A university team that plays in a kid-size robot soccer league needs a small humanoid robot as its field player. The robot must walk on short carpet, find a tennis ball by sight alone, kick it from one leg, and get up by itself after a fall. Nobody may touch it during play, and it falls often.

The team builds four robots a year and has no money for moulds or press tools. Robots travel standing in padded cases. Repairs are done at the pitch side with hand tools, so the team wants to carry few kinds of spare. Its chargers are for 14.8 V packs. A referee or team member must be able to stop all movement while the computer keeps running.

| Need | Target or limit |
|---|---|
| Robots a year | 4 |
| Upright height | 400 to 600 mm |
| Room in the case, standing | 300 mm wide, 250 mm deep |
| Mass with battery | at most 4 kg |
| Supply | 14.8 V |
| Running time | 0.3 h at a mean of 70 W |
| Landing on one foot | frame bears 90 N on a sole |
| Pushing up from the floor | frame bears 30 N on one hand |
| Falls from standing, forward and backward | no broken piece, camera unhurt |
| View | 90° to each side; 75° down, straight ahead |
| Battery change | no tools |
| Kinds of drive to keep as spares | at most 2 |
| Cost of parts and work | at most US$ 9,000 each |

**Design reasoning**

**What the game asks of the machine**

1. **Load cases.** I design for about 3.0 kg, or 29 N. The hard cases are a crouch on one leg, a 90 N landing, a hand pushing with 30 N, and falls both ways. The drives need only walk, kick and get up. The frame must survive the blows even where a drive gives way.

2. **Twenty axes.** Each leg gets six, each arm three and the head two. Leaving out hip yaw would save two drives, but the robot would then scrub its soles round at every turn.

3. **One servo for all axes.** I choose an RS-485 bus servo of 3.4 N m at stall, about 1.1 N m lasting, and 420°/s. Smaller ones in head and arms would save money, but would add brackets and spares. Twenty at 72 g are 1.44 kg, so the frame has to be light.

**Legs that keep the sole level**

4. **Two parallelograms instead of a plain chain.** A plain leg also needs three pitch servos, and their errors add at the sole: three times 0.3° lifts one end of a 110 mm sole by 1.7 mm. With parallel links in thigh and shank, only the hip pitch servo tips the sole, and the error is 0.6 mm. The price is twelve link bearings a leg.

5. **Links of 85 mm.** Below about 63 mm the tails of the knee and shank servos would meet with the leg straight. Longer links cost torque. With the thigh at 40°, 26 N × 85 mm × sin 40° is 1.42 N m, or 42% of stall. At the 4 kg limit it would be about 1.9 N m.

6. **Rear link and knee axle.** With the thigh raised to 85° its links lie only 15 mm apart, so a stalled hip pitch puts 3.4 N m / 15.04 mm = 226 N in the rear one. It is a pair of bars on 6 mm bearings of 218 N static. If one bar took everything, 226 N × 5 mm would bend the bored journal with 57 MPa. An uneven share of up to 195 N is my estimate. The whole 226 N would exceed the bearing's static load, so the share has to be measured before release.

7. **Hip yaw in its own bearing.** Hung on the horn alone, the leg would load the servo's output with 90 N × 42.5 mm = 3.8 N m of tilt when it lands on the sole's outer edge. A thin-section bearing, 25 × 32 × 4, takes that, and the servo only turns the leg.

8. **Soles 110 × 65 mm, set 10 mm outward.** The hips are 68 mm apart. Centred soles would pass with 3 mm between them; these have 23 mm.

**Torque, axis by axis** (lasting 1.1, stall 3.4 N m)

| Axis | Need |
|---|---|
| Hip yaw | 29 N × 0.8 friction × 35 mm = 0.8 N m, turning on one sole |
| Hip roll | 1.6 kg at 34 mm and the free leg's 0.7 kg at 68 mm: 1.0 N m |
| Hip pitch, thigh, shank | 1.3 to 1.4 N m in a one-legged crouch (hip pitch estimated) |
| Ankle roll | 29 N × 42.5 mm = 1.2 N m at the sole's outer edge |
| Shoulder | 0.3 kg at 100 mm = 0.3 N m; at stall it pushes 3.4 / 0.215 = 16 N at the hand |
| Elbow | at stall, 3.4 / 0.13 = 26 N at the hand |
| Head | under 0.1 N m |

Most joints are forked: one leg of the fork sits on the horn, the other on an idler with its own bearing, 41 mm apart. Head pan and shoulder pitch sit on the horn alone, so the servo's output bearing carries the tilt: 30 N × 23 mm = 0.7 N m at the shoulder with the arm hanging. With the arm spread sideways the elbow gives way at 26 N, and the tilt reaches 26 N × 237 mm = 6.2 N m, which must be tested. It is more than the 3.8 N m that earned the hip its own bearing, so the servo's permitted tilt must be had from its maker first; if that falls short, the shoulder needs such a bearing too.

**A frame without tooling**

9. **Folded sheet first, milling where it earns its cost.** Moulded shells would need tools that four robots can't repay. Milling everything would turn most of each hollow link into chips. The cost aim therefore decides for 5052 sheet: 1.52 mm for panels and brackets, 1.9 mm for forks and links, inside radius 2 mm. The thigh link is 3.2 mm with a radius of 4 mm, since 30 N on a hand with one foot held fast would bend its web in 1.9 mm sheet. Forks, brackets and folded links are 0.2 mm wider than what they slide over. Pelvis, cheeks, knee plates, rockers and soles are 6061, because they need threads, pockets or bores.

10. **The pack sets the middle of the torso.** It lies fore and aft between the yaw servos, which leave 32.4 mm for its 31 mm. That puts the heaviest bought part low. A pack on the back would sit where the robot lands.

**Landing on something soft**

11. **Front: two hoops of 7 mm nylon rod.** They reach 120 mm ahead of the middle of the hip roll servos; the lowered camera reaches 83 mm at most. Estimated give is 12 to 22 mm, so the camera stays clear. A full shell would cover the torso's air openings and the fuse.

12. **Back: four foam blocks, 25 × 20 × 25 mm.** At three fifths of their depth they carry 4 × 500 mm² × 0.3 MPa = 600 N. Their seats of stock angle stand 2.5 mm clear of the back panel, which carries the computer.

**Power, sight and leads**

13. **Supply.** 70 W × 0.3 h is 21 Wh; a 1.8 Ah pack at 14.8 V holds 26.6 Wh. A 20 A blade fuse protects it. One switch cuts everything, the other only the servos. Seven fused branches feed the servos.

14. **Bought parts.** Servos, bearings, pack, Pico-ITX computer, USB camera, switches and screws. The computer's 10 W leave through a thermal pad into the back panel.

15. **Leads.** Each hip yaw servo has a lead of its own, and every other servo hangs on its own drop from a trunk, so no 3 A plug carries another servo's current. Slack lies behind pelvis and thigh, over the ankle and round the neck.

**Making**

- Panels, brackets, forks, links: laser cut, and folded where they aren't flat. The bearing seats of the folded links are reamed in line after folding, so that folding error doesn't tilt the pivots. Those of the thigh link are also spot-faced to 1.9 mm, so that it takes the same bearings and pivot screws as the thigh's rear bars.
- Pelvis, cheeks, knee plates, rockers, soles, hoop sockets: milled; edge threads and lug holes are drilled in jigs.
- Hubs, idlers, spacers, ties, axles: turned.
- Hoops: rod bent hot over a form. Sleeves and forearm guards: ABS sheet formed hot.
- Bumpers and sole pads: cut from sheet. Bumper seats: sawn from angle.

**Assembly and service**

1. On the pelvis: lower hoop sockets, yaw servos, switches, deck, power board.
2. Side panels with shoulder servos, lower bumpers, top, back, upper bumpers.
3. Gate, chest plate, hoops, fuse, pack, door.
4. Yaw bearings from below, then yokes, hip blocks and rockers; the finished lower legs hang on the rockers.
5. Arms, then head.

To change the pack, unplug it, undo one thumb screw, lift the door and pull the pack out backward.

**Check against the brief**

- Height: met, 34 + 102 + 89 + 184.5 + 66 = 476 mm.
- Case: met, 248 mm over the forearm guards, 210 mm from hoops to bumpers.
- Mass: estimated at 3.0 to 3.3 kg; to be weighed.
- Supply: met, 14.8 V.
- Running time: to be tested; by the sum, 21% of the charge is left.
- 90 N on a sole: to be tested. At the outer edge it exceeds the ankle servo's stall torque, so the ankle gives way.
- 30 N on a hand: to be tested, for a robot on the floor and with one foot held fast. No arm drive holds it at full reach. With the foot held, I estimate that the thigh link's web would yield from about 13 N in 1.9 mm sheet. In 3.2 mm it gains (3.2 / 1.9)² = 2.8 times in twist and flat bending, and so bears about 13 N × 2.8 = 36 N. A load of 30 N on the hand must prove it before any robot plays.
- Falls: to be tested. The worst forward fall may leave a slight set in a hoop.
- View: met ahead, 120° each way and 90° down; over a shoulder the head looks down only 55°.
- Battery change and separate stop: met. There are no brakes, so a stopped robot sinks.
- Spare drives: met, one kind.
- Kicking from one leg: to be tested. 1.4 N m exceeds the lasting torque, so the stance must be short.
- Getting up: to be tested.
- Walking on short carpet: to be tested.
- Finding the ball: not shown. How far off a tennis ball still fills enough of the camera's 640 × 480 pixels has to be worked out, then tried on the field.
- Repairs with hand tools: not shown. Hoops are glued into their sockets and bearings pressed into the links, so these spares must be carried ready joined, and each swap tried.
- Cost: not costed; parts and work must be priced against the US$ 9,000 before the first robot is ordered. One servo type, folded sheet, stock angle, rod and foam serve it.

design.py (build123d, millimetres) builds the pieces and their assembly, and ends with product, the parts list, where each made piece names the folder of its shop programs. Its other words: bodies: what moves as one, the first standing still; joins: how the copies of a body hold; joints: a tree, each at 0 in the pose drawn; after: joints that move first; loops: pins that close a linkage; cables: drawn only; order: each copy with the way it comes from, and how far; show: about six seconds of the product at work; yearly: how many are made in a year; spec: the ratings, loads, sizes and flows of such a product; drives: what moves each axis; tools: tool points with their payload; balances: it walks, flies, swims or balances. Part 1 of 3:

FILE: design.py
"""Kid-size soccer humanoid: twenty bus servos in a black aluminium frame, on double-parallelogram legs."""
import math
from collections import defaultdict
from functools import cache

from build123d import *

# Each link has a frame of its own: x to the robot's left, y to its back, z up when it stands straight.

# Stock
PANEL_T = 1.52  # 5052 sheet of panels and brackets
LINK_T = 1.9  # 5052 sheet of forks and links
THIGH_T, THIGH_BEND_R = 3.2, 4  # 5052 sheet of the thigh link, and the inside radius of its folds
GATE_T = 2.66  # 5052 sheet that is tapped
BEND_R = 2  # inside radius of every other fold in metal
RELIEF = 1  # an edge beside a fold stays so far behind it
GUARD_T = 2  # ABS sheet of sleeves and forearm guards
M2, M25, M3, M4 = 2, 2.5, 3, 4
M2_CLEAR, M25_CLEAR, M3_CLEAR = 2.2, 2.7, 3.2
M2_SINK, M25_SINK = 4.5, 5.6  # countersinks for ISO 10642
EDGE_BREAK = 0.3  # chamfers of turned pieces and bearing seats
CLINCH_HOLE = 4.2  # M2.5 and M3 press nuts, and M3 press standoffs
FORK_PLAY = 0.2  # every folded U is so much wider than what it slides over, whose chamfers lead it in

# Bus servo of the RX-28 class: axis along z, horn on +z, body toward -y
SERVO_W, SERVO_T = 35.6, 35.5
SERVO_HEAD, SERVO_TAIL = 12.8, 37.8  # from the axis to either end
CORE_W, CORE_TAIL = 24, 32.3  # the gear case, which stands proud of the tabs
TAB_FACE, TAB_T, TAB_START = 14.5, 4, 4
TAB_X, TAB_NEAR, TAB_FAR = 15, 8, 30  # M2.5 nuts in the side tabs
END_X, END_Y = 8.5, 35.3  # M2.5 nuts in the end tabs
SOCKET_Y, SOCKET_Z = 34, 3.5  # mouths of the two bus sockets
SOCKET_W, SOCKET_H, SOCKET_DEPTH, SOCKET_KEY = 12.5, 4.5, 5, 1
CORE_GAP = 0.2  # round the gear case, in every bracket
SEAM_Z, SEAM_W = 8.5, 0.4  # where its two covers meet the middle shell
PLATE_RECESS, PLATE_RECESS_Y = (11, 15, 0.3), -22  # for the type plate, beside the horn
WINDOW_W = CORE_W + 2 * CORE_GAP
HORN_D, HORN_T, HORN_FACE, HORN_R = 22, 3.5, 20.5, 8  # eight M2 holes on a 16 circle
HORN_HOLES = 8
CENTRE_HOLE, PIVOT_CLEAR = 8, 6.8  # over the screw of a horn, and round that of an idler
RECESS_D, RECESS_FLOOR = 22.8, 16
SPAN = 2 * HORN_FACE  # from horn to idler
FORK_IN, BRACKET_IN = HORN_FACE + FORK_PLAY / 2, TAB_FACE + FORK_PLAY / 2  # inner faces of a U over horn and idler, and of one over the tabs
SIDE_HOLES = [(s * TAB_X, -y) for y in (TAB_NEAR, TAB_FAR) for s in (-1, 1)]
END_HOLES = [(s * END_X, -END_Y) for s in (-1, 1)]

# Flanged bearing MF84ZZ, in the idlers and the shank's front link
BEARING_BORE, BEARING_OD, BEARING_W = 4, 8, 3
FLANGE_D, FLANGE_T = 9.2, 0.6
BEARING_SEAT = 7.99  # reamed, 0.01 press
PIP_D, PIP_H = 5.2, 0.5  # the step that bears on the inner ring alone
PIVOT_SHOULDER = BEARING_W + FORK_PLAY / 2  # the end play keeps a fork's error out of its bearings
IDLER_BEARING_Z, IDLER_TAP = HORN_FACE - HORN_T - FLANGE_T, 6

# With the thigh raised to 85 its links lie 15 apart, and a stalled hip pitch puts 226 N in the rear one, up to 195 N of it in one bar.
# Flanged bearing MF106ZZ, as wide as the small one, 218 N static: in both links of the thigh and in the shank's bars
LARGE_BORE, LARGE_OD, LARGE_FLANGE_D = 6, 10, 11.2
LARGE_SEAT, LARGE_PIP_D = 9.99, 7
JOURNAL_PLAY = 0.01  # of every pivot in its inner ring

# Forks; their legs cover half of the horn
FORK_W, FORK_SETBACK, FORK_NOTCH_R = 20, 1.5, 4.5
LONG_FORK, SHORT_FORK = 31, 23  # from the axis to the back of the web

# Leg; pivots as (y, z)
HIP_X = 34
LINK = 85  # between the pivots of every link
BLOCK_PITCH = 43  # from the roll servo to the servo behind it
SHANK_RISE = 4  # shank drive above the ankle's roll axis
THIGH_FRONT = (-23, -4)  # on the rocker, from the hip pitch axis
KNEE_REAR = (24, -13)  # shared by both rear links, from the knee servo's axis
KNEE_FRONT = (-16, -25)  # the shank's front link
THIGH_REAR = (THIGH_FRONT[0] + KNEE_REAR[0], THIGH_FRONT[1] + KNEE_REAR[1])
ANKLE_FRONT = (BLOCK_PITCH + KNEE_FRONT[0] - KNEE_REAR[0], SHANK_RISE + KNEE_FRONT[1] - KNEE_REAR[1])
BLOCK_FACE = 19.5  # outer face of cheeks and knee plates
CASE_GRIP = 3.8  # under the heads of their case screws
ROCKER_T, SPACER_T = 2.5, 3.5
THIGH_IN = HORN_FACE + SPACER_T  # the thigh runs outside the shank
THIGH_LINK_IN = THIGH_IN + FORK_PLAY / 2
EYE_R, LARGE_EYE_R, BAR_W, SLOT_W = 6.5, 7, 11, 5
AXLE_D, AXLE_TAP = 8, 7  # the knee's rear pivot, between the plates
AXLE_END = BLOCK_FACE + PIP_H + BEARING_W + PIP_H + PIVOT_SHOULDER  # past the shank bar's bearing, a shim and the thigh bar's bearing
WEB_OUT = 16  # front face of a link in 1.9 sheet, from its pivots; the thigh link's lies 1.3 further out
THIGH_WEB, SHANK_WEB = (61, 78), (-2, 37)  # from the upper pivot
TIE_D, TIE_TAP = 5, 6  # cross ties between paired bars
TAIL_TIE, THIGH_TIE = 18.5, 15  # from a servo's axis, and from the knee's rear pivot
KNEE_GUARD_OUT, KNEE_GUARD_DEPTH, KNEE_GUARD_Z = 19, 13.8, (3, 26)  # its top clears the thigh link's web when the leg is stretched
KNEE_GUARD_HOLES = [(-8.2, 17), (-8.2, 7)]
KNEE_HOLES = [(-TAB_X, -TAB_NEAR), (TAB_X, -TAB_NEAR), (TAB_X, -TAB_FAR), (-END_X, -END_Y)]

# Foot
SOLE_L, SOLE_W, SOLE_H, SOLE_FLOOR, SOLE_RIM = 110, 65, 10, 2, 2
SOLE_OUT, SOLE_BACK = 10, 11  # its middle, from the ankle
PAD_T = 1  # rubber under the sole
RIM_HOLE_D, RIM_HOLE_Z = 4, 6
RIM_SIDE_HOLES, RIM_END_HOLES = (-42, -14, 14, 42), (-21, 21)
ANKLE_HEIGHT = LONG_FORK + SOLE_FLOOR + PAD_T

# Hip yaw: the leg hangs in a thin-section ball bearing 6705, clamped on both rings, and the servo only turns it
YAW_Y = 20  # behind the roll servo, in the middle of the hip block, so that the feet can turn apart
YAW_BORE, YAW_OD, YAW_W = 25, 32, 4
YAW_INNER_LAND, YAW_OUTER_LAND = 27, 30  # each shoulder bears on one ring only
YAW_SEAT = YAW_W - 0.05  # the outer ring stands proud of its seat, for the retainer to clamp it
YAW_ARM_T, YAW_ARM_PILOT = 2.5, 1.5
HUB_SPIGOT_D, HUB_PILOT_D = YAW_BORE + 0.01, HORN_D + 0.1
HUB_SHORT, HUB_LIP, HUB_FLOOR = 0.1, 1, 2  # the hub ends short of the inner ring, for the arm to clamp that
HUB_H = YAW_W - HUB_SHORT + HUB_LIP
SHIM_T = 0.46  # between hub and horn; picked on fitting from 0.3 to 0.61, so that the servo's shaft is neither pushed nor pulled
RETAINER_W, RETAINER_PITCH = 35.6, 26.6

# Torso; its origin lies midway between the hip roll axes
PELVIS_Z, PELVIS_T = 36, 6
PELVIS_TOP = PELVIS_Z + PELVIS_T
YAW_BEARING_Z = PELVIS_Z + YAW_SEAT - YAW_W
PELVIS_FRONT, PELVIS_BACK = -34, 42
YAW_Z = YAW_BEARING_Z + HUB_SHORT + HUB_FLOOR + SHIM_T + HORN_FACE
SERVO_PAD_Z = YAW_Z - TAB_FACE
TORSO_IN = 52  # inside of the side panels
TORSO_OUT = TORSO_IN + PANEL_T
TOP_Z = 155.5  # underside of the top panel
TOP_FACE = TOP_Z + PANEL_T
BACK_Y = 58  # inside of the back panel
SIDE_FRONT, SIDE_BACK = -30, 55
LAP = 16  # flanges of top and back, over the side panels
FRONT_FOOT, REAR_SCREWS = -25.5, (39, 48)  # the rear pair holds a bumper's seat too, on the pelvis and at the top
SIDE_FEET = (FRONT_FOOT, *REAR_SCREWS)  # screws into the pelvis
TOP_NUT_Z = 147
TOP_NUTS = [(y, TOP_NUT_Z) for y in (-24, 15, REAR_SCREWS[0])]
BACK_NUTS = [(REAR_SCREWS[1], z) for z in (90, TOP_NUT_Z)]
BULKHEAD_Y, BULKHEAD_W, BULKHEAD_Z = -34, 80, 88  # the top panel's front flange
SHOULDER_Y, SHOULDER_Z = -5, 142
SHOULDER_SERVO_X = TORSO_IN - TAB_FACE
SHOULDER_X = SHOULDER_SERVO_X + HORN_FACE + SHORT_FORK
NECK_Y = -12
PAN_Z = TOP_Z - TAB_FACE
NECK_Z = PAN_Z + HORN_FACE + SHORT_FORK
CABLE_HOLES, GROMMET_HOLE, GROMMET_BORE = [(28, 25), (-28, 25), (-39, 44)], 18, 14  # in the top panel; a servo plug passes
BUTTONS, BUTTON_HOLE = [(26, 42), (41, 42)], 7.2  # start and stop, out of the head's reach
SWITCH_X, SWITCH_Z, SWITCH_CUT = 31, (52.5, 68.5), (19.2, 13)  # main switch, and servo switch above it
SWITCH_Y, SWITCH_PANEL_W, SWITCH_SCREW_X = BACK_Y - 7, 26, 8  # their panel is set back, so that the rockers stay under the back's face
BACK_LOW = 78
BUMPER_W, BUMPER_H, BUMPER_DEPTH = 25, 20, 25  # the robot falls and lies on four of them
ANGLE_LEG, ANGLE_T, ANGLE_Y = 30, 3, 62  # stock angle of their seats, and its inner face, which stands clear of the computer's panel
ANGLE_SLANT = 12  # of both saw cuts: the lower seats rise toward the front, over the swing of the hip rockers
SERVICE_OPENING = [(-15, 83), (38, 83), (38, 132), (17, 132), (17, 98), (-15, 98)]  # in the side panels, for air, plugs and the fuse
LAMP_Y, LAMP_Z, LAMP_HOLE = -25, 106, 5.1
CHEST_Y, CHEST_LOW, CHEST_FOLD = -53, 62, 118
CHEST_CHEEK = (112, 48, 78, 44)  # height and half width at the top and the foot of its side flanges
CHEST_TOP_W, CHEST_TOP_Y = 80, -20
NECKLINE_W, NECKLINE_DEPTH, NECKLINE_R = 36, 10, 6  # the notch in its upper edge
CHEST_LOW_SCREWS, CHEST_TOP_SCREWS = (6, 70), (30, -24.5)
GATE_Y, GATE_W, GATE_TOP, GATE_SCREW_X = -CHEST_Y - PANEL_T - GATE_T, 32, 77, 10
GATE_WINDOW = (58, 66)  # the pack shows here, under a notch in the chest plate
HOOP_D, HOOP_X, HOOP_Y, HOOP_SPLAY, HOOP_REACH = 7, 45.5, -20, 4, 97
HOOP_R = (TOP_FACE - PELVIS_TOP) / 2
HOOP_ENDS = (-13.5, -10.5)  # of its lower and its upper leg
CUP_W, CUP_DEPTH, CUP_TAIL, CUP_PLAY = 10, 11, 14.5, 0.1  # the socket of each end
CUP_SCREWS, CUP_TAP = (4, 12), 5.5  # behind the end of the hoop
HEEL_SCREW, HEEL_END, HEEL_H = 41, 45, 6  # the upper sockets reach back over the shoulder servos

# Supply and boards
BATTERY = (31, 103, 30)
BUFFER = (30, 8, 15)  # foam in front of the pack, free; the door squeezes it by a third
DOOR_Y, DOOR_SCREW_Z, DOOR_TAB = BACK_Y + PANEL_T, 78, 12
DOOR_SLOT = (DOOR_TAB + 3, 2.6)  # in the pelvis, for the door's tab
DECK_Z = YAW_Z + TAB_FACE
POST_H, POST_THREAD = 8, 5
DECK_POSTS = [(s * 20.5, 35.5) for s in (-1, 1)]
SERVO_POSTS = [(s * (HIP_X - END_X), YAW_Y - END_Y) for s in (-1, 1)]
DECK_SCREWS = [(s * (HIP_X - TAB_X), YAW_Y - TAB_NEAR) for s in (-1, 1)]
BOARD_T = 1.6
POWER_W, POWER_FRONT, POWER_BACK = 94, -32.5, 47.5
POWER_FRONT_R, POWER_BACK_R = 2, 8  # its rear corners stay 2.4 from the computer's lower screws
POWER_Z = DECK_Z + PANEL_T + POST_H
PLUG_X, PLUG_Y = -37, 43.5  # upright XT60; it hangs in the open bay beside the pack's rear end, and pulls off downward
PLUG_PITCH, PLUG_PIN, PLUG_HOLE = 7.2, 4.3, 4.5  # the solder cups of the XT60-M, and their plated holes
PLUG_SHROUD, PLUG_IN, PLUG_GRIP = 16, 7, 8
FUSE_AT, FUSE_HOLDER, FUSE_PIN_HOLE = (-42, -24), (6.7, 16, 7.4), 1.78  # under the power board, behind the right edge of the chest plate
FUSE_PINS = [(x * 1.7, y * 4.96) for x in (-1, 1) for y in (-1, 1)]
FUSE_BLADE, FUSE_BLADE_PITCH = (0.8, 2.8, 7), 8.1
CONTROL_W, CONTROL_H, CONTROL_Z, CONTROL_POST = 76, 36, 108, 6
CONTROL_HOLES = [(x, y) for x in (-33.5, 33.5) for y in (-13.5, 13.5)]
PC_W, PC_H, PC_Z, PC_POST = 100, 72, 115, 8  # Pico-ITX
PC_HOLES = [(x, y) for x in (-46, 46) for y in (-32, 32)]
PC_HEADERS = {"camera": (-41, 14), "disc": (-41, -6), "controller": (41, 14), "supply": (41, -10)}
CHIP_H, SPREADER, HEAT_PAD_T = 1.5, (64, 52, 4.2), 1  # its 10 W go through spreader and pad into the frame, which warms by about 27 K

BUS_PLUGS = {"leg": (29.5, 31), "arm": (29, 17), "head": (0, 31), "yaw": (31, -24)}  # on the power board; those of the yaw servos hang under it
LINK_PLUG, PC_PLUG, SWITCH_PLUG = (-9, 42.5), (9, 42.5), (41, 20)  # reached through the open back
SWITCH_TAB, BUTTON_TAB = 3.5, 2.5
CONTROL_PLUGS = {"link": (-5, -7), "computer": (10, -7), "buttons": (7, 6), "lamp": (-11, 6)}  # on the controller's back
LEG_D, ARM_D, DROP_D, WIRE_D, SIGNAL_D, THIN_D, USB_D = 3.5, 3, 2.4, 3, 1.6, 1, 2.8  # leads

# Arm
UPPER_ARM, ELBOW_AHEAD, FOREARM = 84, 19, 130
ARM_JOINT = 45  # where the two brackets meet, under the shoulder
ARM_BOLTS = [(x, y) for x in (-7, 7) for y in (-7, 7)]
SLEEVE_TOP, SLEEVE_LOW, SLEEVE_IN, SLEEVE_GAP, SLEEVE_R = 18, -67, -18, 51, 13
SLEEVE_SCREWS = [(-6.5, -54), (6.5, -54)]
SLEEVE_POST = 7
SLEEVE_EYE, SLEEVE_EYE_D = (-14, -34), 3  # in both flaps, near the inner edge
STAY_Z, STAY_SCREW = (-14, 8), (0, 2)  # holds the sleeve's upper end
SLEEVE_OUT = BRACKET_IN + PANEL_T + SLEEVE_POST + GUARD_T
HAND_FRONT, HAND_DEPTH, HAND_TIP_DEPTH = 16, 22, 14
HAND_START, HAND_HALF, HAND_TAPER = 25.5, 17.5, 4  # the taper of each side, in degrees
WRIST_H, WRIST_Y, WRIST_TAP = 10, (-10, 8.5), 4.5  # the block between fork and hand
WRIST_SCREW_Y, WRIST_SCREW_Z = (-6.5, 2), -29.5
PRONGS = (92, 121)  # the slots between the three prongs
GUARD_TOP, GUARD_WRIST = 14, -88
GUARD_IN, GUARD_OUT, GUARD_BACK = 19, (21, 44), (13, 48)  # at the wrist and at the elbow
GUARD_R, GUARD_INNER_R = 12, 6
GUARD_NOTCH = (-2, 10, 9)  # in its outer side, at the wrist: middle, half width and height
LACE_X, LACE_TOP, LACE_PITCH, LACE_ROWS, LACE_HOLE = 4.5, -52, 7, 5, 2.2
LACE_Z = [LACE_TOP - k * LACE_PITCH for k in range(LACE_ROWS)]
LACE_HOLES = [(s * LACE_X, z) for s in (-1, 1) for z in LACE_Z]
FLAP_HOLES, FLAP_HOLE_D = [(-8.5, -62), (-11, -66)], 3  # in the guard's inner flap, beside the lacing
BAND_W, BAND_T, BAND_HEAD = 1.8, 0.8, 3  # miniature cable tie

# Head
CRADLE_Y, CRADLE_W, CRADLE_TOP, CRADLE_FOLD, CRADLE_LIP = 19, 34, 66, (14, 30), 9
CAMERA_Z, CAMERA_W, CAMERA_PITCH, CAMERA_POST = 43, 32, 28, 3
CAMERA_HOLES = [(x * CAMERA_PITCH / 2, y * CAMERA_PITCH / 2) for x in (-1, 1) for y in (-1, 1)]
LENS_SCREWS = [(10, 0), (-10, 0)]
LENS_THREAD, LENS_D, LOCK_RING_Z, LOCK_RING_T = 12, 17, 8, 3  # the ring keeps the focus set
CAMERA_PLUG = 8  # above the lens, on the back of the board

# Pose, in degrees from the straight robot: forward, outward and head down count positive, but for the shank backward
POSE = {
    "left": {"hip yaw": 0, "hip roll": -10, "hip pitch": 0, "thigh": 40, "shank": 35, "ankle roll": 15, "shoulder pitch": 3, "shoulder roll": 0, "elbow": 13},
    "right": {"hip yaw": -3, "hip roll": 4, "hip pitch": 4, "thigh": 85, "shank": 6, "ankle roll": -2, "shoulder pitch": 3, "shoulder roll": 1, "elbow": 10},
    "head": {"pan": 0, "tilt": 64},
}
# The controller also keeps the links apart: side by side the feet turn out 15 each, thigh and shank bend 135 together, and the head looks down
# only 55 over a shoulder; here each axis has only its own limits
RANGE = {
    "hip yaw": (-45, 45), "hip roll": (-15, 45), "hip pitch": (-70, 90), "thigh": (-20, 85), "shank": (-20, 85), "ankle roll": (-35, 35),
    "shoulder pitch": (-100, 180), "shoulder roll": (0, 90), "elbow": (0, 130), "pan": (-120, 120), "tilt": (-20, 90),
}

FROM_BASE = (Align.CENTER, Align.CENTER, Align.MIN)
FROM_TOP = (Align.CENTER, Align.CENTER, Align.MAX)
THROUGH = 200
FLIP = Rot(180, 0, 0)


def on_horn(*angles):
    return [(HORN_R * math.cos(math.radians(a)), HORN_R * math.sin(math.radians(a))) for a in angles]


HORN_RING = on_horn(*range(0, 360, 360 // HORN_HOLES))
FULL_HORN = on_horn(45, 135, 225, 315)
HALF_HORN = on_horn(225, 270, 315)
CRADLE_HORN = on_horn(90, 135, 180)
SPACER_HORN = on_horn(0, 180)
# In the web of a long fork; in the hip, the rear pair lies under two of the yaw horn's holes
WEB_SCREWS = [(x, way * (YAW_Y + y)) for x, y in on_horn(225, 315) for way in (-1, 1)]


# ---------------------------------------------------------------- sketches that several pieces share
def discs(points, d):
    with BuildSketch() as sketch:
        with Locations(*points):
            Circle(d / 2)
    return sketch.sketch


def outline(points, r=0, keep=()):
    """A polygon with its corners rounded, but for those whose numbers stand in keep."""
    with BuildSketch() as sketch:
        Polygon(*points, align=None)
        if r:
            fillet([v for v in sketch.vertices() if all(math.dist((v.X, v.Y), points[k]) > 0.01 for k in keep)], r)
    return sketch.sketch


def both_sides(half):
    """The corners of an outline that is symmetric about its upright axis."""
    return [*half, *[(-x, y) for x, y in reversed(half)]]


def between(x0, x1, y0, y1, r=0):
    return outline([(x0, y0), (x1, y0), (x1, y1), (x0, y1)], r)


def lever(*eyes):
    """What a band drawn round the eyes (x, y, r) encloses; they are listed anticlockwise."""
    corners = []
    for (xa, ya, ra), (xb, yb, rb) in zip(eyes, (*eyes[1:], eyes[0])):
        out = math.atan2(yb - ya, xb - xa) - math.acos((ra - rb) / math.hypot(xb - xa, yb - ya))
        corners += [(xa + ra * math.cos(out), ya + ra * math.sin(out)), (xb + rb * math.cos(out), yb + rb * math.sin(out))]
    with BuildSketch() as sketch:
        Polygon(*corners, align=None)
        for x, y, r in eyes:
            with Locations((x, y)):
                Circle(r)
    return sketch.sketch


def channel(inside, back, tip, t, r=BEND_R):
    """Section of a folded U: the back of its web at y = back, the ends of its legs at y = tip."""
    way = math.copysign(1, tip - back)
    far = tip + way * 2 * (r + t)
    with BuildSketch() as sketch:
        add(between(-inside / 2 - t, inside / 2 + t, back, far, r + t))
        add(between(-inside / 2, inside / 2, back + way * t, far, r), mode=Mode.SUBTRACT)
        add(between(-inside, inside, back, tip), mode=Mode.INTERSECT)
    return sketch.sketch


def folded(outside, t):
    """Section of a folded strip, from the corners of its outer face; the metal lies to the right of that line."""
    steps = [(Vector(b) - Vector(a)).normalized() for a, b in zip(outside, outside[1:])]
    rights = [Vector(s.Y, -s.X) for s in steps]
    inside = [Vector(p) + (a + b) * (t / (1 + a.dot(b))) for p, a, b in zip(outside, [rights[0], *rights], [*rights, rights[-1]])]
    with BuildSketch() as sketch:
        with BuildLine():
            FilletPolyline(*outside, radius=BEND_R + t)
            FilletPolyline(*inside, radius=BEND_R)
            Line(outside[0], inside[0])
            Line(outside[-1], inside[-1])
        make_face()
    return sketch.sketch


def tapered_channel(front, depth, z0, half0, z1, half1):
    """A folded U of panel sheet with its web at y = front, whose legs close in between two heights."""
    lean = PANEL_T * math.hypot(1, (half1 - half0) / (z1 - z0))
    blocks = []
    for inset, y, r in ((0, front, BEND_R + PANEL_T), (lean, front + PANEL_T, BEND_R)):
        with BuildPart() as block:
            with BuildSketch(Plane.XZ.offset(-y)):
                Polygon(*both_sides([(half0 - inset, z0), (half1 - inset, z1)]), align=None)
            extrude(amount=y - front - depth)
            fillet([e for e in block.edges().group_by(Axis.Y)[0] if abs(e.center().X) > 1], r)
        blocks.append(block.part)
    return blocks[0] - blocks[1]


def spots(frame, plane, points, offset, way=None):
    """Places on a face, pointing away from the plane unless way says otherwise."""
    return [frame * plane.location * Pos(*p, offset) * (FLIP if (way or offset) < 0 else Location()) for p in points]


def hoop_place(s, z=0, along=0):
    """The frame of a hoop, splayed outward."""
    return Pos(s * HOOP_X, HOOP_Y, z) * Rot(0, 0, s * HOOP_SPLAY) * Pos(0, along, 0)


def hoop_holes(end):
    """Where the screws of both hoops' sockets stand: end 0 on the pelvis, end 1 on the top panel."""
    screws = (*CUP_SCREWS, HEEL_SCREW) if end else CUP_SCREWS
    return [tuple(hoop_place(s, along=HOOP_ENDS[end] + y).position)[:2] for s in (1, -1) for y in screws]


# ---------------------------------------------------------------- legs
def fork(height, web_holes, sunk=False):
    with BuildPart() as part:
        with BuildSketch(Plane.YZ):
            add(channel(2 * FORK_IN, -height, -FORK_SETBACK, LINK_T))
        extrude(amount=FORK_W / 2, both=True)
        fillet(part.edges().filter_by(Axis.Y).group_by(Axis.Z)[-1], 2)
        with BuildSketch(Plane.XZ):
            Circle(FORK_NOTCH_R)
            add(discs(HALF_HORN, M2_CLEAR))
        extrude(amount=SPAN, both=True, mode=Mode.SUBTRACT)
        if sunk:
            with Locations(*[Location((x, s * (FORK_IN + LINK_T), z), (-s * 90, 0, 0)) for s in (1, -1) for x, z in HALF_HORN]):
                CounterSinkHole(M2_CLEAR / 2, M2_SINK / 2, LINK_T, 90)
        with BuildSketch(Plane.XY.offset(-height)):
            Circle(3)
            add(web_holes)
        extrude(amount=LINK_T, mode=Mode.SUBTRACT)
    return part.part


def make_long_fork():
    """Hip yoke and foot fork; its screws lie flush, for the rockers' tie swings close behind it."""
    return fork(LONG_FORK, discs(WEB_SCREWS, M25_CLEAR), sunk=True)


def make_short_fork():
    """Shoulder and elbow fork."""
    return fork(SHORT_FORK, discs(FULL_HORN, M2_CLEAR))


def make_yaw_hub():
    """Pressed into the yaw bearing from above, down to its lip; it pilots on the horn."""
    with BuildPart() as hub:
        Cylinder(HUB_SPIGOT_D / 2, HUB_H, align=FROM_BASE)
        Hole(CENTRE_HOLE / 2)
        chamfer(hub.edges().filter_by(GeomType.CIRCLE).group_by(Axis.Z)[0], EDGE_BREAK)
        with Locations((0, 0, HUB_H)):
            Cylinder(YAW_INNER_LAND / 2, HUB_LIP, align=FROM_TOP)
            Cylinder(HUB_PILOT_D / 2, HUB_H - HUB_FLOOR, align=FROM_TOP, mode=Mode.SUBTRACT)
        chamfer(hub.edges().group_by(Axis.Z)[-1].sort_by(SortBy.RADIUS)[0], EDGE_BREAK)
        with Locations(*FULL_HORN):
            Hole(M2_CLEAR / 2)
    return hub.part


def make_yaw_shim():
    with BuildPart() as shim:
        with BuildSketch():
            Circle(HORN_D / 2 - 0.2)
            Circle(CENTRE_HOLE / 2, mode=Mode.SUBTRACT)
            add(discs(FULL_HORN, M25_CLEAR), mode=Mode.SUBTRACT)
        extrude(amount=SHIM_T)
    return shim.part


YAW_ARM_SCREWS = [(x, y) for x, y in WEB_SCREWS if y < 0]
YAW_HORN_SCREWS = [(x, YAW_Y + y) for x, y in FULL_HORN]


def make_yaw_arm():
    """Lies on the hip yoke; its boss clamps the yaw bearing's inner ring from below, and its pin pilots in the hub."""
    front, boss = 1 - HORN_FACE, YAW_BEARING_Z - LONG_FORK
    with BuildPart() as arm:
        with BuildSketch():
            add(lever((3 - FORK_W / 2, front + 3, 3), (FORK_W / 2 - 3, front + 3, 3), (0, YAW_Y, YAW_INNER_LAND / 2 + 1)))
        extrude(amount=YAW_ARM_T)
        with Locations((0, YAW_Y)):
            Cylinder(YAW_INNER_LAND / 2, boss, align=FROM_BASE)
            Cylinder(CENTRE_HOLE / 2 - 0.05, boss + YAW_ARM_PILOT, align=FROM_BASE)
        with Locations(*YAW_HORN_SCREWS):
            Hole(M2_CLEAR / 2)
        with Locations(*[(x, y, YAW_ARM_T) for x, y in YAW_ARM_SCREWS]):
            CounterSinkHole(M25_CLEAR / 2, M25_SINK / 2, counter_sink_angle=90)
    return arm.part


RETAINER_SCREWS = [(x * RETAINER_PITCH / 2, y * RETAINER_PITCH / 2) for x in (-1, 1) for y in (-1, 1)]


def make_bearing_retainer():
    """Clamps the yaw bearing's outer ring into the pelvis."""
    with BuildPart() as retainer:
        with BuildSketch():
            RectangleRounded(RETAINER_W, RETAINER_W, 4.5)
            Circle(YAW_OUTER_LAND / 2, mode=Mode.SUBTRACT)
        extrude(amount=-LINK_T)
        with Locations(*[Location((x, y, -LINK_T), (180, 0, 0)) for x, y in RETAINER_SCREWS]):
            CounterSinkHole(M2_CLEAR / 2, M2_SINK / 2, counter_sink_angle=90)
    return retainer.part


def make_idler():
    """Runs on a bearing behind the servo, and gives the fork the same holes as the horn."""
    with BuildPart() as idler:
        Cylinder(HORN_D / 2, HORN_T, align=FROM_BASE)
        Hole(BEARING_SEAT / 2)
        chamfer(idler.edges().filter_by(GeomType.CIRCLE), EDGE_BREAK)
        with PolarLocations(HORN_R, HORN_HOLES):
            Hole(M2 / 2)
    return idler.part


def make_horn_spacer():
    """Two sunk screws hold it on the horn or idler before the thigh link slides over it."""
    with BuildPart() as spacer:
        Cylinder(HORN_D / 2, SPACER_T, align=FROM_BASE)
        Hole(CENTRE_HOLE / 2)
        chamfer(spacer.edges().filter_by(GeomType.CIRCLE), EDGE_BREAK)
        with Locations(*FULL_HORN):
            Hole(M2_CLEAR / 2)
        with Locations(*[(x, y, SPACER_T) for x, y in SPACER_HORN]):
            CounterSinkHole(M2_CLEAR / 2, M2_SINK / 2, counter_sink_angle=90)
    return spacer.part


def tie(length):
    with BuildPart() as part:
        Cylinder(TIE_D / 2, length)
        chamfer(part.edges().filter_by(GeomType.CIRCLE), EDGE_BREAK)
        with Locations(Location((0, 0, length / 2)), Location((0, 0, -length / 2), (180, 0, 0))):
            Hole(M25 / 2, TIE_TAP)
    return part.part


def make_short_tie():
    return tie(SPAN)


def make_long_tie():
    return tie(2 * THIGH_IN)


def make_knee_axle():
    """The pivot of both rear links. The knee plates close on its shoulders and bear it in reamed bores; the screws in its ends only keep the bars on."""
    # 195 N, 5 outside a plate, bend a journal with 50 MPa
    with BuildPart() as axle:
        Cylinder((LARGE_BORE - JOURNAL_PLAY) / 2, 2 * AXLE_END)
        chamfer(axle.edges().filter_by(GeomType.CIRCLE), EDGE_BREAK)
        Cylinder(AXLE_D / 2, 2 * TAB_FACE)
        with Locations(Location((0, 0, AXLE_END)), Location((0, 0, -AXLE_END), (180, 0, 0))):
            Hole(M3 / 2, AXLE_TAP)
    return axle.part


def rear_servo_holes(rise):
    return [(BLOCK_PITCH + x, rise - y) for x, y in SIDE_HOLES]


def cheek(shape, rise, pivot=None):
    """Side plate of a block of two standing servos: a lug on the front tabs of the roll servo, two rails on the tabs of the one behind."""
    inner, lug_front, tab_end = SERVO_W / 2, -TAB_FACE - CASE_GRIP, TAB_FAR + 4
    with BuildPart() as part:  # rails
        with BuildSketch(Plane.YZ.offset(inner)):
            add(shape)
            add(between(-9, 16, 11, 28, 3), mode=Mode.SUBTRACT)
            add(between(BLOCK_PITCH - 8, BLOCK_PITCH + 8, rise + 16, rise + 29, 3), mode=Mode.SUBTRACT)
            with Locations((BLOCK_PITCH, rise)):
                Circle(HORN_D / 2 + 0.6, mode=Mode.SUBTRACT)
        extrude(amount=BLOCK_FACE - inner)
        with BuildSketch(Plane.YZ.offset(inner)):
            add(between(lug_front, -TAB_FACE, TAB_START, tab_end))
        extrude(amount=WINDOW_W / 2 - inner)
        fillet(part.edges().filter_by(Axis.X).group_by(Axis.Y)[0].sort_by(Axis.Z)[-1], 1.5)  # the front link's web passes here
        with BuildSketch(Plane.YZ.offset(inner)):
            with Locations(*[(BLOCK_PITCH + s * TAB_X, rise + (TAB_NEAR + TAB_FAR) / 2) for s in (-1, 1)]):
                SlotCenterToCenter(TAB_FAR - TAB_NEAR, 2 * TAB_X - WINDOW_W, rotation=90)
            if pivot:
                add(discs([pivot], 7))
        extrude(amount=TAB_FACE - inner)
        if pivot:
            with BuildSketch(Plane.YZ.offset(BLOCK_FACE)):
                add(discs([pivot], PIP_D))
            extrude(amount=PIP_H)
            with Locations(Plane.YZ.offset(BLOCK_FACE + PIP_H)):
                with Locations(pivot):
                    Hole(M3 / 2)
        with Locations(Plane.YZ.offset(BLOCK_FACE)):
            with Locations(*rear_servo_holes(rise)):
                CounterBoreHole(M25_CLEAR / 2, 2.5, BLOCK_FACE - TAB_FACE - CASE_GRIP)
        with Locations(Plane.XZ.offset(-lug_front)):
            with Locations((TAB_X, TAB_NEAR), (TAB_X, TAB_FAR)):
                Hole(M25_CLEAR / 2, CASE_GRIP)
    return part.part


CHEEK_FRONT, CHEEK_BACK, CHEEK_TOP = -TAB_FACE - CASE_GRIP, BLOCK_PITCH + 19, TAB_FAR + 4


@cache
def make_hip_cheek():
    corners = [(CHEEK_FRONT, TAB_START), (CHEEK_BACK, TAB_START), (CHEEK_BACK, CHEEK_TOP), (CHEEK_FRONT, CHEEK_TOP)]
    return cheek(outline(corners, 3, keep=(0, 3)), 0)


@cache
def make_ankle_cheek():
    y, z = ANKLE_FRONT
    corners = [(CHEEK_FRONT, TAB_START), (-13, TAB_START), (y - 3, z - 5), (y + 5, z - 5), (16, -6), (28, -6), (34, -10.5), (50, -10.5), (57, -3), (59, 7),
               (CHEEK_BACK, 9),
               (CHEEK_BACK, CHEEK_TOP + SHANK_RISE), (24, CHEEK_TOP + SHANK_RISE), (19, CHEEK_TOP), (CHEEK_FRONT, CHEEK_TOP)]
    return cheek(outline(corners, 2.5, keep=(0, 14)), SHANK_RISE, ANKLE_FRONT)


@cache
def make_knee_plate():
    """Lies on the tabs of the knee servo and carries the other three links."""
    (yf, zf), (yr, zr), w, end = KNEE_FRONT, KNEE_REAR, WINDOW_W / 2, -CORE_TAIL - CORE_GAP
    corners = [(-19, -4), (-19, zf + 8), (yf - 5, zf + 3), (yf - 5, zf - 4), (-13, -38.5), (13, -38.5), (19, -33), (19, zr - 10), (yr + 5, zr - 3),
               (yr + 5, zr + 3), (19, -4),
               (w, -4), (w, end), (-w, end), (-w, -4)]
    with BuildPart() as plate:
        with BuildSketch(Plane.YZ.offset(TAB_FACE)):
            add(outline(corners, 2))
        extrude(amount=CASE_GRIP)
        for front, rear, face in ((7, 9, BLOCK_FACE), (PIP_D, LARGE_PIP_D, BLOCK_FACE + PIP_H)):
            with BuildSketch(Plane.YZ.offset(TAB_FACE)):
                add(discs([KNEE_FRONT], front))
                add(discs([KNEE_REAR], rear))
            extrude(amount=face - TAB_FACE)
        with Locations(Plane.YZ.offset(HORN_FACE)):
            with Locations(KNEE_FRONT):
                Hole(M3 / 2)
            with Locations(*KNEE_HOLES):
                Hole(M25_CLEAR / 2)
        with Locations(Location((TAB_FACE, *KNEE_REAR), (0, -90, 0))):  # the axle's bore, led in from inside
            CounterSinkHole(LARGE_BORE / 2, LARGE_BORE / 2 + EDGE_BREAK, counter_sink_angle=90)
    return plate.part


@cache
def make_rocker():
    """Turned by the hip pitch servo; carries the upper pivots of the thigh."""
    # 195 N, 1.5 over a pivot's step, are a quarter of what lifts its screw's shoulder at 1200 N of preload
    face = Plane.YZ.offset(HORN_FACE + ROCKER_T)
    with BuildPart() as rocker:
        with BuildSketch(face):
            add(lever((*THIGH_FRONT, 5), (*THIGH_REAR, 5), (0, 0, HORN_D / 2)))
            add(lever((0, 0, HORN_D / 2), (0, TAIL_TIE, 4)))
        extrude(amount=-ROCKER_T)
        with BuildSketch(face):
            add(discs([THIGH_FRONT, THIGH_REAR], LARGE_PIP_D))
        extrude(amount=PIP_H)
        with Locations(face):
            Hole(PIVOT_CLEAR / 2)
            with Locations(*FULL_HORN):
                CounterSinkHole(M2_CLEAR / 2, M2_SINK / 2, counter_sink_angle=90)
            with Locations((0, TAIL_TIE)):
                Hole(M25_CLEAR / 2)
        with Locations(face.offset(PIP_H)):
            with Locations(THIGH_FRONT, THIGH_REAR):
                Hole(M4 / 2)
    return rocker.part


def other_hand(shape, about=Plane.YZ):
    with BuildPart() as part:
        mirror(shape, about=about)
    return part.part


def make_hip_cheek_mirrored():
    return other_hand(make_hip_cheek())


def make_ankle_cheek_mirrored():
    return other_hand(make_ankle_cheek())


def make_knee_plate_mirrored():
    return other_hand(make_knee_plate())


def make_rocker_mirrored():
    return other_hand(make_rocker())


WALL_EDGE = WEB_OUT - LINK_T - BEND_R - RELIEF  # front edge of a link's wall beside its web
THIGH_EDGE = WALL_EDGE + BEND_R - THIGH_BEND_R


def seat_mouths(shape):
    """The outer rims of a link's bearing seats."""
    rims = [e for e in shape.edges().filter_by(GeomType.CIRCLE) if round(2 * e.radius, 3) in (BEARING_SEAT, LARGE_SEAT)]
    return ShapeList(rims).group_by(lambda e: round(abs(e.arc_center.X), 2))[-1]


def front_link(inside, web, wall, windows=(), t=LINK_T, r=BEND_R):
    """A folded U that hangs from its upper pivot: wall is the outline of its sides, windows are cut in its web. Thicker sheet grows outward."""
    with BuildPart() as link:
        with BuildSketch(Plane.XY):
            add(channel(inside, LINK_T - WEB_OUT - t, HORN_D, t, r))
        extrude(amount=THROUGH, both=True)
        with BuildSketch(Plane.YZ):
            add(wall)
            add(between(-WEB_OUT - t, r - BEND_R - WALL_EDGE + 1, -web[1], -web[0]))
        extrude(amount=inside, both=True, mode=Mode.INTERSECT)
        for window in windows:
            with BuildSketch(Plane.XZ):
                add(between(*window, 2))
            extrude(amount=WEB_OUT, mode=Mode.SUBTRACT)
        chamfer(seat_mouths(link), EDGE_BREAK)
    return link.part


def make_thigh_link():
    """Its bearing seats are spot-faced to the thickness of the other links; its screws lie flush, for it swings close to the forearm guard."""
    with BuildSketch() as wall:
        add(lever((0, 0, EYE_R), (0, -LINK, EYE_R)))
        Circle(LARGE_EYE_R)
        add(outline([(0, -20), (-EYE_R, -20), (-THIGH_EDGE, 3 - THIGH_WEB[0]), (-THIGH_EDGE, 3 - LINK), (0, -LINK)]))
        add(discs([(0, -LINK)], HORN_D))
        add(between(-HORN_D, -THIGH_EDGE, -LINK - HORN_D, 0), mode=Mode.SUBTRACT)
        Circle(LARGE_SEAT / 2, mode=Mode.SUBTRACT)
        add(lever((0, -13, SLOT_W / 2), (0, -36, SLOT_W / 2)), mode=Mode.SUBTRACT)
        add(lever((0, -46.5, SLOT_W / 2), (0, -65.5, SLOT_W / 2)), mode=Mode.SUBTRACT)
        with Locations((0, -LINK)):
            Circle(3, mode=Mode.SUBTRACT)
            add(discs(FULL_HORN, M2_CLEAR), mode=Mode.SUBTRACT)
    with BuildPart() as link:
        add(front_link(2 * THIGH_LINK_IN, THIGH_WEB, wall.sketch, t=THIGH_T, r=THIGH_BEND_R))  # up to half of the torque crosses this web
        for hand in (1, -1):
            outside = hand * (THIGH_LINK_IN + THIGH_T)
            with Locations(*spots(Location(), Plane.YZ, [(0, 0)], outside)):
                Hole(LARGE_FLANGE_D / 2 + 0.2, THIGH_T - LINK_T)
            with Locations(*spots(Location(), Plane.YZ, [(y, z - LINK) for y, z in FULL_HORN], outside)):
                CounterSinkHole(M2_CLEAR / 2, M2_SINK / 2, THIGH_T, 90)
        chamfer(seat_mouths(link), EDGE_BREAK)
    return link.part


def make_shank_link():
    with BuildSketch() as wall:
        add(lever((0, 0, EYE_R), (0, -LINK, EYE_R)))
        add(outline([(0, -64), (-EYE_R, -64), (-WALL_EDGE, -3 - SHANK_WEB[1]), (-WALL_EDGE, 20.5), (-5, 20.5), (-2, 9), (4, 4)], 2, keep=(0, 1, 2, 6)))
        add(discs([(0, 0), (0, -LINK)], BEARING_SEAT), mode=Mode.SUBTRACT)
        add(discs(KNEE_GUARD_HOLES, M2), mode=Mode.SUBTRACT)
        add(between(-7, SLOT_W / 2, -40, -10, 2), mode=Mode.SUBTRACT)
        add(lever((0, -48, SLOT_W / 2), (0, -72, SLOT_W / 2)), mode=Mode.SUBTRACT)
    windows = [(x - 3, x + 3, -19, -3) for x in (-10, 0, 10)] + [(x - 5, x + 5, 3.5 - SHANK_WEB[1], -25) for x in (-8, 8)]
    return front_link(2 * FORK_IN, SHANK_WEB, wall.sketch, windows)


def make_thigh_bar():
    """One of the pair that forms the thigh's rear link."""
    with BuildPart() as bar:
        with BuildSketch(Plane.YZ):
            add(between(-BAR_W / 2, BAR_W / 2, -LINK, 0))
            add(discs([(0, 0), (0, -LINK)], 2 * LARGE_EYE_R))
            add(discs([(0, 0), (0, -LINK)], LARGE_SEAT), mode=Mode.SUBTRACT)
            add(discs([(0, THIGH_TIE - LINK)], M25_CLEAR), mode=Mode.SUBTRACT)
            with Locations((0, -22), (0, -50)):
                SlotOverall(24, SLOT_W, rotation=90, mode=Mode.SUBTRACT)
        extrude(amount=LINK_T / 2, both=True)
        chamfer(seat_mouths(bar), EDGE_BREAK)
    return bar.part


def make_shank_bar():
    """One of the pair that forms the shank's rear link; its lower end lies on the horn or idler of the shank servo."""
    with BuildPart() as bar:
        with BuildSketch(Plane.YZ):
            add(between(-BAR_W / 2, BAR_W / 2, -LINK, 0))
            Circle(LARGE_EYE_R)
            Circle(LARGE_SEAT / 2, mode=Mode.SUBTRACT)
            with Locations((0, -LINK)):
                add(lever((0, -TAIL_TIE, 4), (0, 0, HORN_D / 2)))
                add(lever((0, 0, HORN_D / 2), (0, 24, BAR_W / 2)))
                Circle(PIVOT_CLEAR / 2, mode=Mode.SUBTRACT)
                add(discs(FULL_HORN, M2_CLEAR), mode=Mode.SUBTRACT)
                add(discs([(0, -TAIL_TIE)], M25_CLEAR), mode=Mode.SUBTRACT)
            for z, length in ((-22, 24), (-48, 18)):
                with Locations((0, z)):
                    SlotOverall(length, SLOT_W, rotation=90, mode=Mode.SUBTRACT)
        extrude(amount=LINK_T / 2, both=True)
        chamfer(seat_mouths(bar), EDGE_BREAK)
    return bar.part


def make_knee_guard():
    low, high = KNEE_GUARD_Z
    with BuildPart() as guard:
        with BuildSketch(Plane.XY.offset(low)):
            add(channel(2 * (FORK_IN + LINK_T) + FORK_PLAY, -KNEE_GUARD_OUT, KNEE_GUARD_DEPTH - KNEE_GUARD_OUT, PANEL_T))
        extrude(amount=high - low)
        fillet(guard.edges().filter_by(Axis.X).group_by(Axis.Y)[-1], 2)
        with BuildSketch(Plane.YZ):
            add(discs(KNEE_GUARD_HOLES, M2_CLEAR))
        extrude(amount=SPAN, both=True, mode=Mode.SUBTRACT)
    return guard.part


@cache
def make_sole():
    """The left one; its origin lies under the ankle."""
    with BuildPart() as sole:
        with BuildSketch():
            with Locations((SOLE_OUT, SOLE_BACK)):
                RectangleRounded(SOLE_W, SOLE_L, 3)
        extrude(amount=SOLE_H)
        with BuildSketch(Plane.XY.offset(SOLE_FLOOR)):
            with Locations((SOLE_OUT, SOLE_BACK)):
                RectangleRounded(SOLE_W - 2 * SOLE_RIM, SOLE_L - 2 * SOLE_RIM, 3.5)
        extrude(amount=SOLE_H, mode=Mode.SUBTRACT)
        with BuildSketch(Plane.YZ):
            add(discs([(SOLE_BACK + y, RIM_HOLE_Z) for y in RIM_SIDE_HOLES], RIM_HOLE_D))
        extrude(amount=SOLE_W, both=True, mode=Mode.SUBTRACT)
        with BuildSketch(Plane.XZ):
            add(discs([(SOLE_OUT + x, RIM_HOLE_Z) for x in RIM_END_HOLES], RIM_HOLE_D))
        extrude(amount=SOLE_L, both=True, mode=Mode.SUBTRACT)
        with Locations(-Plane.XY):
            with Locations(*WEB_SCREWS):
                CounterSinkHole(M25_CLEAR / 2, M25_SINK / 2, counter_sink_angle=90)
    return sole.part

def make_sole_mirrored():
    return other_hand(make_sole())


def make_sole_pad():
    with BuildPart() as pad:
        with BuildSketch():
            RectangleRounded(SOLE_W, SOLE_L, 3)
        extrude(amount=PAD_T)
    return pad.part


# ---------------------------------------------------------------- torso
YAW_AXES = [(s * HIP_X, YAW_Y) for s in (1, -1)]
YAW_TABS = SIDE_HOLES[2:] + END_HOLES  # the servo is held by its tail, clear of the bearing
PELVIS_MID = PELVIS_Z + PELVIS_T / 2
EDGE_TAP = 6.5  # depth of the threads in the pelvis's edges
GATE_SCREWS = [(s * GATE_SCREW_X, PELVIS_MID) for s in (1, -1)]
SWITCH_SCREWS = [(SWITCH_X + s * SWITCH_SCREW_X, PELVIS_MID) for s in (1, -1)]


def round_yaw_axes(points):
    return [(x0 + x, y0 + y) for x0, y0 in YAW_AXES for x, y in points]


def make_pelvis():
    """Its tongues carry the pack's gate and door, a shelf on the left the switch panel, and its rear corners the lower bumpers."""
    tongue, lug, end = GATE_W / 2, 10 - TORSO_IN, DOOR_Y + 4
    front = [(TORSO_IN, SWITCH_Y), (TORSO_IN, PELVIS_FRONT), (tongue, PELVIS_FRONT), (tongue, -GATE_Y)]
    back = [(lug, SWITCH_Y), (lug, PELVIS_BACK), (-tongue, PELVIS_BACK), (-tongue, end), (tongue, end), (tongue, SWITCH_Y)]
    with BuildPart() as pelvis:
        with BuildSketch(Plane.XY.offset(PELVIS_Z)):
            add(outline((both_sides(front) + back)[::-1], 2))
            for y0, y1 in ((-38, -2), (6, 50)):  # windows under the battery
                add(between(-10, 10, y0, y1, 4), mode=Mode.SUBTRACT)
            with Locations((0, DOOR_Y + PANEL_T - DOOR_SLOT[1] / 2)):
                SlotOverall(*DOOR_SLOT, mode=Mode.SUBTRACT)
            add(discs(YAW_AXES, YAW_OUTER_LAND), mode=Mode.SUBTRACT)
        extrude(amount=PELVIS_T)
        with BuildSketch(Plane.XY.offset(PELVIS_TOP)):  # pads for the tails of the yaw servos
            with Locations(*YAW_AXES):
                add(between(-SERVO_W / 2, SERVO_W / 2, -SERVO_TAIL - 0.5, 6 - TAB_FAR, 2))
        extrude(amount=SERVO_PAD_Z - PELVIS_TOP)
        with BuildSketch(Plane.XY.offset(SERVO_PAD_Z)):  # pockets for their gear cases
            with Locations(*YAW_AXES):
                add(between(-WINDOW_W / 2, WINDOW_W / 2, -CORE_TAIL - CORE_GAP, SERVO_HEAD + 1, 2))
        extrude(amount=TAB_FACE - SERVO_T / 2 - 0.15, mode=Mode.SUBTRACT)
        under = Plane.XY.offset(PELVIS_Z)
        with Locations(*spots(Location(), under, YAW_AXES, 0, -1)):  # bearing seats
            Hole(YAW_OD / 2, YAW_SEAT)
        chamfer([e for e in pelvis.edges().filter_by(GeomType.CIRCLE).group_by(Axis.Z)[0] if math.isclose(e.radius, YAW_OD / 2)], EDGE_BREAK)
        with Locations(*spots(Location(), under, round_yaw_axes(YAW_TABS), 0, -1)):
            CounterSinkHole(M25_CLEAR / 2, M25_SINK / 2, counter_sink_angle=90)
        with Locations(*round_yaw_axes(RETAINER_SCREWS)):
            Hole(M2 / 2, THROUGH)
        with Locations(*hoop_holes(0)):
            Hole(M25_CLEAR / 2, THROUGH)
        with Locations(*[Location((s * TORSO_IN, y, PELVIS_MID), (0, s * 90, 0)) for s in (1, -1) for y in SIDE_FEET],
                       *[Location((x, -GATE_Y, z), (90, 0, 0)) for x, z in GATE_SCREWS],
                       *[Location((x, SWITCH_Y, z), (-90, 0, 0)) for x, z in SWITCH_SCREWS]):
            Hole(M25 / 2, EDGE_TAP)
    return pelvis.part


SHOULDER_SCREWS = [(SHOULDER_Y + x, SHOULDER_Z + y) for x, y in SIDE_HOLES]


def make_side_panel():
    """Its rear foot is a gusset on two screws, which takes the shear of a fall to the pelvis."""
    top, foot, w = TOP_Z - BEND_R, PELVIS_Z - 1.5, WINDOW_W / 2
    notch = SHOULDER_Z - CORE_TAIL - CORE_GAP
    corners = [(SIDE_FRONT, foot), (-21, foot), (-21, 68), (-12, 77), (-2, 77), (30, 45), (30, foot), (SWITCH_Y, foot), (SWITCH_Y, 52),
               (PELVIS_BACK, 61), (PELVIS_BACK, 73), (SIDE_BACK, 83), (SIDE_BACK, top),
               (SHOULDER_Y + w, top), (SHOULDER_Y + w, notch), (SHOULDER_Y - w, notch), (SHOULDER_Y - w, top), (SIDE_FRONT, top)]
    with BuildPart() as panel:
        with BuildSketch(Plane.YZ):
            add(outline(corners, 2))
            add(discs(SHOULDER_SCREWS + [(y, PELVIS_MID) for y in SIDE_FEET], M25_CLEAR), mode=Mode.SUBTRACT)
            add(discs(TOP_NUTS + BACK_NUTS, CLINCH_HOLE), mode=Mode.SUBTRACT)
            add(discs([(LAMP_Y, LAMP_Z)], LAMP_HOLE), mode=Mode.SUBTRACT)
            add(outline(SERVICE_OPENING, 4), mode=Mode.SUBTRACT)
        extrude(amount=PANEL_T / 2, both=True)
    return panel.part


PAN_SCREWS = [(x, NECK_Y - y) for x, y in SIDE_HOLES]
CHEST_NUTS = [(s * CHEST_TOP_SCREWS[0], CHEST_TOP_SCREWS[1]) for s in (1, -1)]


def make_top_panel():
    """A cap over the side panels; its long front flange carries the controller, and its rear edge backs the seats of the upper bumpers."""
    front, flat = BULKHEAD_Y + BEND_R + PANEL_T + RELIEF, TORSO_OUT - BEND_R - RELIEF
    flange_end, w = BACK_Y + PANEL_T - LAP - 1, WINDOW_W / 2
    with BuildPart() as panel:
        with BuildSketch(Plane.XZ.offset(-front)):
            add(channel(2 * TORSO_OUT, TOP_FACE, TOP_FACE - LAP, PANEL_T))
        extrude(amount=front - flange_end)
        with BuildSketch(Plane.XY.offset(TOP_Z)):
            add(outline([(-flat, 0), (flat, 0), (flat, ANGLE_Y), (-flat, ANGLE_Y)], 2, keep=(0, 1)))
        extrude(amount=PANEL_T)
        with BuildSketch(Plane.YZ):
            add(folded([(BULKHEAD_Y, BULKHEAD_Z), (BULKHEAD_Y, TOP_FACE), (0, TOP_FACE)], PANEL_T))
        extrude(amount=BULKHEAD_W / 2, both=True)
        with BuildSketch(Plane.XY.offset(TOP_FACE)):  # notches for the shoulder servos
            for s in (1, -1):
                add(between(s * flat, s * THROUGH, SHOULDER_Y - w, SHOULDER_Y + w))
        extrude(amount=-LAP, mode=Mode.SUBTRACT)
        with BuildSketch(Plane.XY.offset(TOP_Z)):
            add(between(-w, w, NECK_Y - SERVO_HEAD - CORE_GAP, NECK_Y + CORE_TAIL + CORE_GAP, 2))
            add(discs(PAN_SCREWS + hoop_holes(1), M25_CLEAR))
            add(discs(CHEST_NUTS, CLINCH_HOLE))
            add(discs(CABLE_HOLES, GROMMET_HOLE))
            add(discs(BUTTONS, BUTTON_HOLE))
            with Locations((-4, 46)):  # vents over the computer
                with GridLocations(9, 0, 5, 1):
                    SlotOverall(16, 4, rotation=90)
        extrude(amount=PANEL_T, mode=Mode.SUBTRACT)
        with BuildSketch(Plane.YZ):
            add(discs(TOP_NUTS, M25_CLEAR))
        extrude(amount=THROUGH, both=True, mode=Mode.SUBTRACT)
        with BuildSketch(Plane.XZ.offset(-BULKHEAD_Y)):
            add(discs([(x, CONTROL_Z + z) for x, z in CONTROL_HOLES], CLINCH_HOLE))
            add(between(-24, 24, CONTROL_Z - 13, CONTROL_Z + 32, 4))
        extrude(amount=-PANEL_T, mode=Mode.SUBTRACT)
    return panel.part


def make_back_panel():
    """Carries and cools the computer; the battery passes under it, and its tab takes the door's screw."""
    back, flat, tab = BACK_Y + PANEL_T, TORSO_OUT - BEND_R - RELIEF, GATE_W / 2
    low, high = 82, TOP_Z - BEND_R
    with BuildPart() as panel:
        with BuildSketch(Plane.XY.offset(low)):
            add(channel(2 * TORSO_OUT, back, back - LAP, PANEL_T))
        extrude(amount=high - low)
        fillet(panel.edges().filter_by(Axis.X).group_by(Axis.Y)[0], 2)
        with BuildSketch(Plane.XZ.offset(-back)):
            add(outline(both_sides([(tab, DECK_Z), (tab, BACK_LOW), (flat, BACK_LOW), (flat, TOP_Z)]), 1.5))
        extrude(amount=PANEL_T)
        with BuildSketch(Plane.XZ.offset(-back)):
            add(discs([(0, DOOR_SCREW_Z)] + [(x, PC_Z + z) for x, z in PC_HOLES], CLINCH_HOLE))
            with Locations((0, PC_Z)):
                with GridLocations(54, SPREADER[1] + 8, 2, 2):
                    SlotOverall(18, 4)
        extrude(amount=PANEL_T, mode=Mode.SUBTRACT)
        with BuildSketch(Plane.YZ):
            add(discs(BACK_NUTS, M25_CLEAR))
        extrude(amount=THROUGH, both=True, mode=Mode.SUBTRACT)
    return panel.part


ANGLE_HOLES = [ANGLE_Y + ANGLE_T - y for y in REAR_SCREWS]


@cache
def make_bumper_seat():
    """Sawn from angle, whose outer corner is the z axis. One leg is screwed to the torso's side, and the other reaches in behind the back."""
    half, rise = BUMPER_H / 2, ANGLE_LEG * math.tan(math.radians(ANGLE_SLANT))
    with BuildPart() as seat:
        with BuildSketch():
            add(between(0, ANGLE_LEG, 0, ANGLE_T))
            add(between(0, ANGLE_T, 0, ANGLE_LEG))
        extrude(amount=half + rise, both=True)
        with BuildSketch(Plane.YZ):
            Polygon((0, -half), (ANGLE_LEG, rise - half), (ANGLE_LEG, rise + half), (0, half), align=None)
        extrude(amount=ANGLE_LEG, mode=Mode.INTERSECT)
        with Locations(*[Location((0, y, 0), (0, -90, 0)) for y in ANGLE_HOLES]):
            Hole(M25_CLEAR / 2, ANGLE_T)
    return seat.part


def make_bumper_seat_mirrored():
    return other_hand(make_bumper_seat(), Plane.XY)


def make_bumper():
    """Closed-cell polyethylene foam of 70 kg/m3: 0.14 MPa at a quarter of its depth, 0.3 MPa at three fifths. Its glued face is y = 0."""
    # A backward fall brings up to 5.4 J. The four give 16 at 660 N in all, and the floor stays 10 from the door's screw; two alone give 20 at 375 N each
    with BuildPart() as bumper:
        with BuildSketch():
            add(outline(both_sides([(BUMPER_W / 2, 0), (BUMPER_W / 2, BUMPER_DEPTH)]), 3, keep=(0, 3)))
        extrude(amount=BUMPER_H / 2, both=True)
    return bumper.part


def make_switch_panel():
    with BuildPart() as panel:
        with BuildSketch(Plane.XZ):
            add(between(SWITCH_X - SWITCH_PANEL_W / 2, SWITCH_X + SWITCH_PANEL_W / 2, PELVIS_Z - 1.5, BACK_LOW, 2))
            add(discs(SWITCH_SCREWS, M25_CLEAR), mode=Mode.SUBTRACT)
            with Locations(*[(SWITCH_X, z) for z in SWITCH_Z]):
                Rectangle(*SWITCH_CUT, mode=Mode.SUBTRACT)
        extrude(amount=-PANEL_T)
    return panel.part


CHEST_LOW_HOLES = [(s * CHEST_LOW_SCREWS[0], CHEST_LOW_SCREWS[1]) for s in (1, -1)]


def make_chest_plate():
    z0, half0, z1, half1 = CHEST_CHEEK
    inset, top = BEND_R + PANEL_T + RELIEF, TOP_FACE + PANEL_T
    face = [(half1 - inset - 3, CHEST_LOW), (half1 - inset, z1), (half0 - inset, z0), (half0 - inset, CHEST_FOLD + 4), (CHEST_TOP_W / 2, top - 8),
            (CHEST_TOP_W / 2, top)]
    fold, collar = Vector(0, CHEST_Y, CHEST_FOLD), Vector(0, BULKHEAD_Y - 1.5, top)
    with BuildPart() as chest:
        with BuildSketch(Plane.YZ):
            add(folded([(CHEST_Y, CHEST_LOW), (fold.Y, fold.Z), (collar.Y, collar.Z), (CHEST_TOP_Y, top)], PANEL_T))
        extrude(amount=half0, both=True)
        with BuildSketch(Plane.XZ):
            add(outline(both_sides(face)))
        extrude(amount=THROUGH, mode=Mode.INTERSECT)
        add(tapered_channel(CHEST_Y, BULKHEAD_Y - CHEST_Y, *CHEST_CHEEK))
        with BuildSketch(Plane.XY.offset(TOP_FACE)):
            add(discs(CHEST_NUTS, M25_CLEAR))
        extrude(amount=PANEL_T, mode=Mode.SUBTRACT)
        with BuildSketch(Plane(collar, (1, 0, 0), Vector(1, 0, 0).cross(collar - fold))):  # the neckline parts the top flange into two ears
            add(between(-NECKLINE_W / 2, NECKLINE_W / 2, -NECKLINE_DEPTH, NECKLINE_W, NECKLINE_R))
        extrude(amount=NECKLINE_W, both=True, mode=Mode.SUBTRACT)
        with BuildSketch(Plane.XZ.offset(-CHEST_Y)):
            add(discs(CHEST_LOW_HOLES, M25_CLEAR))
            add(between(-GATE_W / 2, GATE_W / 2, GATE_WINDOW[0], GATE_WINDOW[1], 2))
        extrude(amount=-PANEL_T, mode=Mode.SUBTRACT)
    return chest.part


def make_battery_gate():
    """Stops the battery in front, and holds the chest plate's lower edge by screws that end inside it: the pack faces no point."""
    with BuildPart() as gate:
        with BuildSketch(Plane.XZ):
            add(between(-GATE_W / 2, GATE_W / 2, PELVIS_Z - 1.5, GATE_TOP, 2))
            add(discs(GATE_SCREWS, M25_CLEAR), mode=Mode.SUBTRACT)
            add(discs(CHEST_LOW_HOLES, M25), mode=Mode.SUBTRACT)
            add(between(3 - GATE_W / 2, GATE_W / 2 - 3, *GATE_WINDOW, 2), mode=Mode.SUBTRACT)
        extrude(amount=GATE_T)
    return gate.part


def make_battery_door():
    """Its tab stands in the pelvis, and one thumb screw holds its top."""
    half = [(DOOR_TAB / 2, PELVIS_Z), (DOOR_TAB / 2, PELVIS_TOP), (GATE_W / 2, PELVIS_TOP), (GATE_W / 2, DOOR_SCREW_Z + 5)]
    with BuildPart() as door:
        with BuildSketch(Plane.XZ):
            add(outline(both_sides(half), 2, keep=(1, 6)))
            add(discs([(0, DOOR_SCREW_Z)], M3_CLEAR), mode=Mode.SUBTRACT)
            add(between(-9, 9, PELVIS_TOP + 7, DOOR_SCREW_Z - 13, 3), mode=Mode.SUBTRACT)
        extrude(amount=-PANEL_T)
    return door.part


def make_battery_buffer():
    with BuildPart() as buffer:
        with BuildSketch(Plane.XZ):
            RectangleRounded(BUFFER[0], BUFFER[2], 2)
        extrude(amount=-BUFFER[1])
    return buffer.part
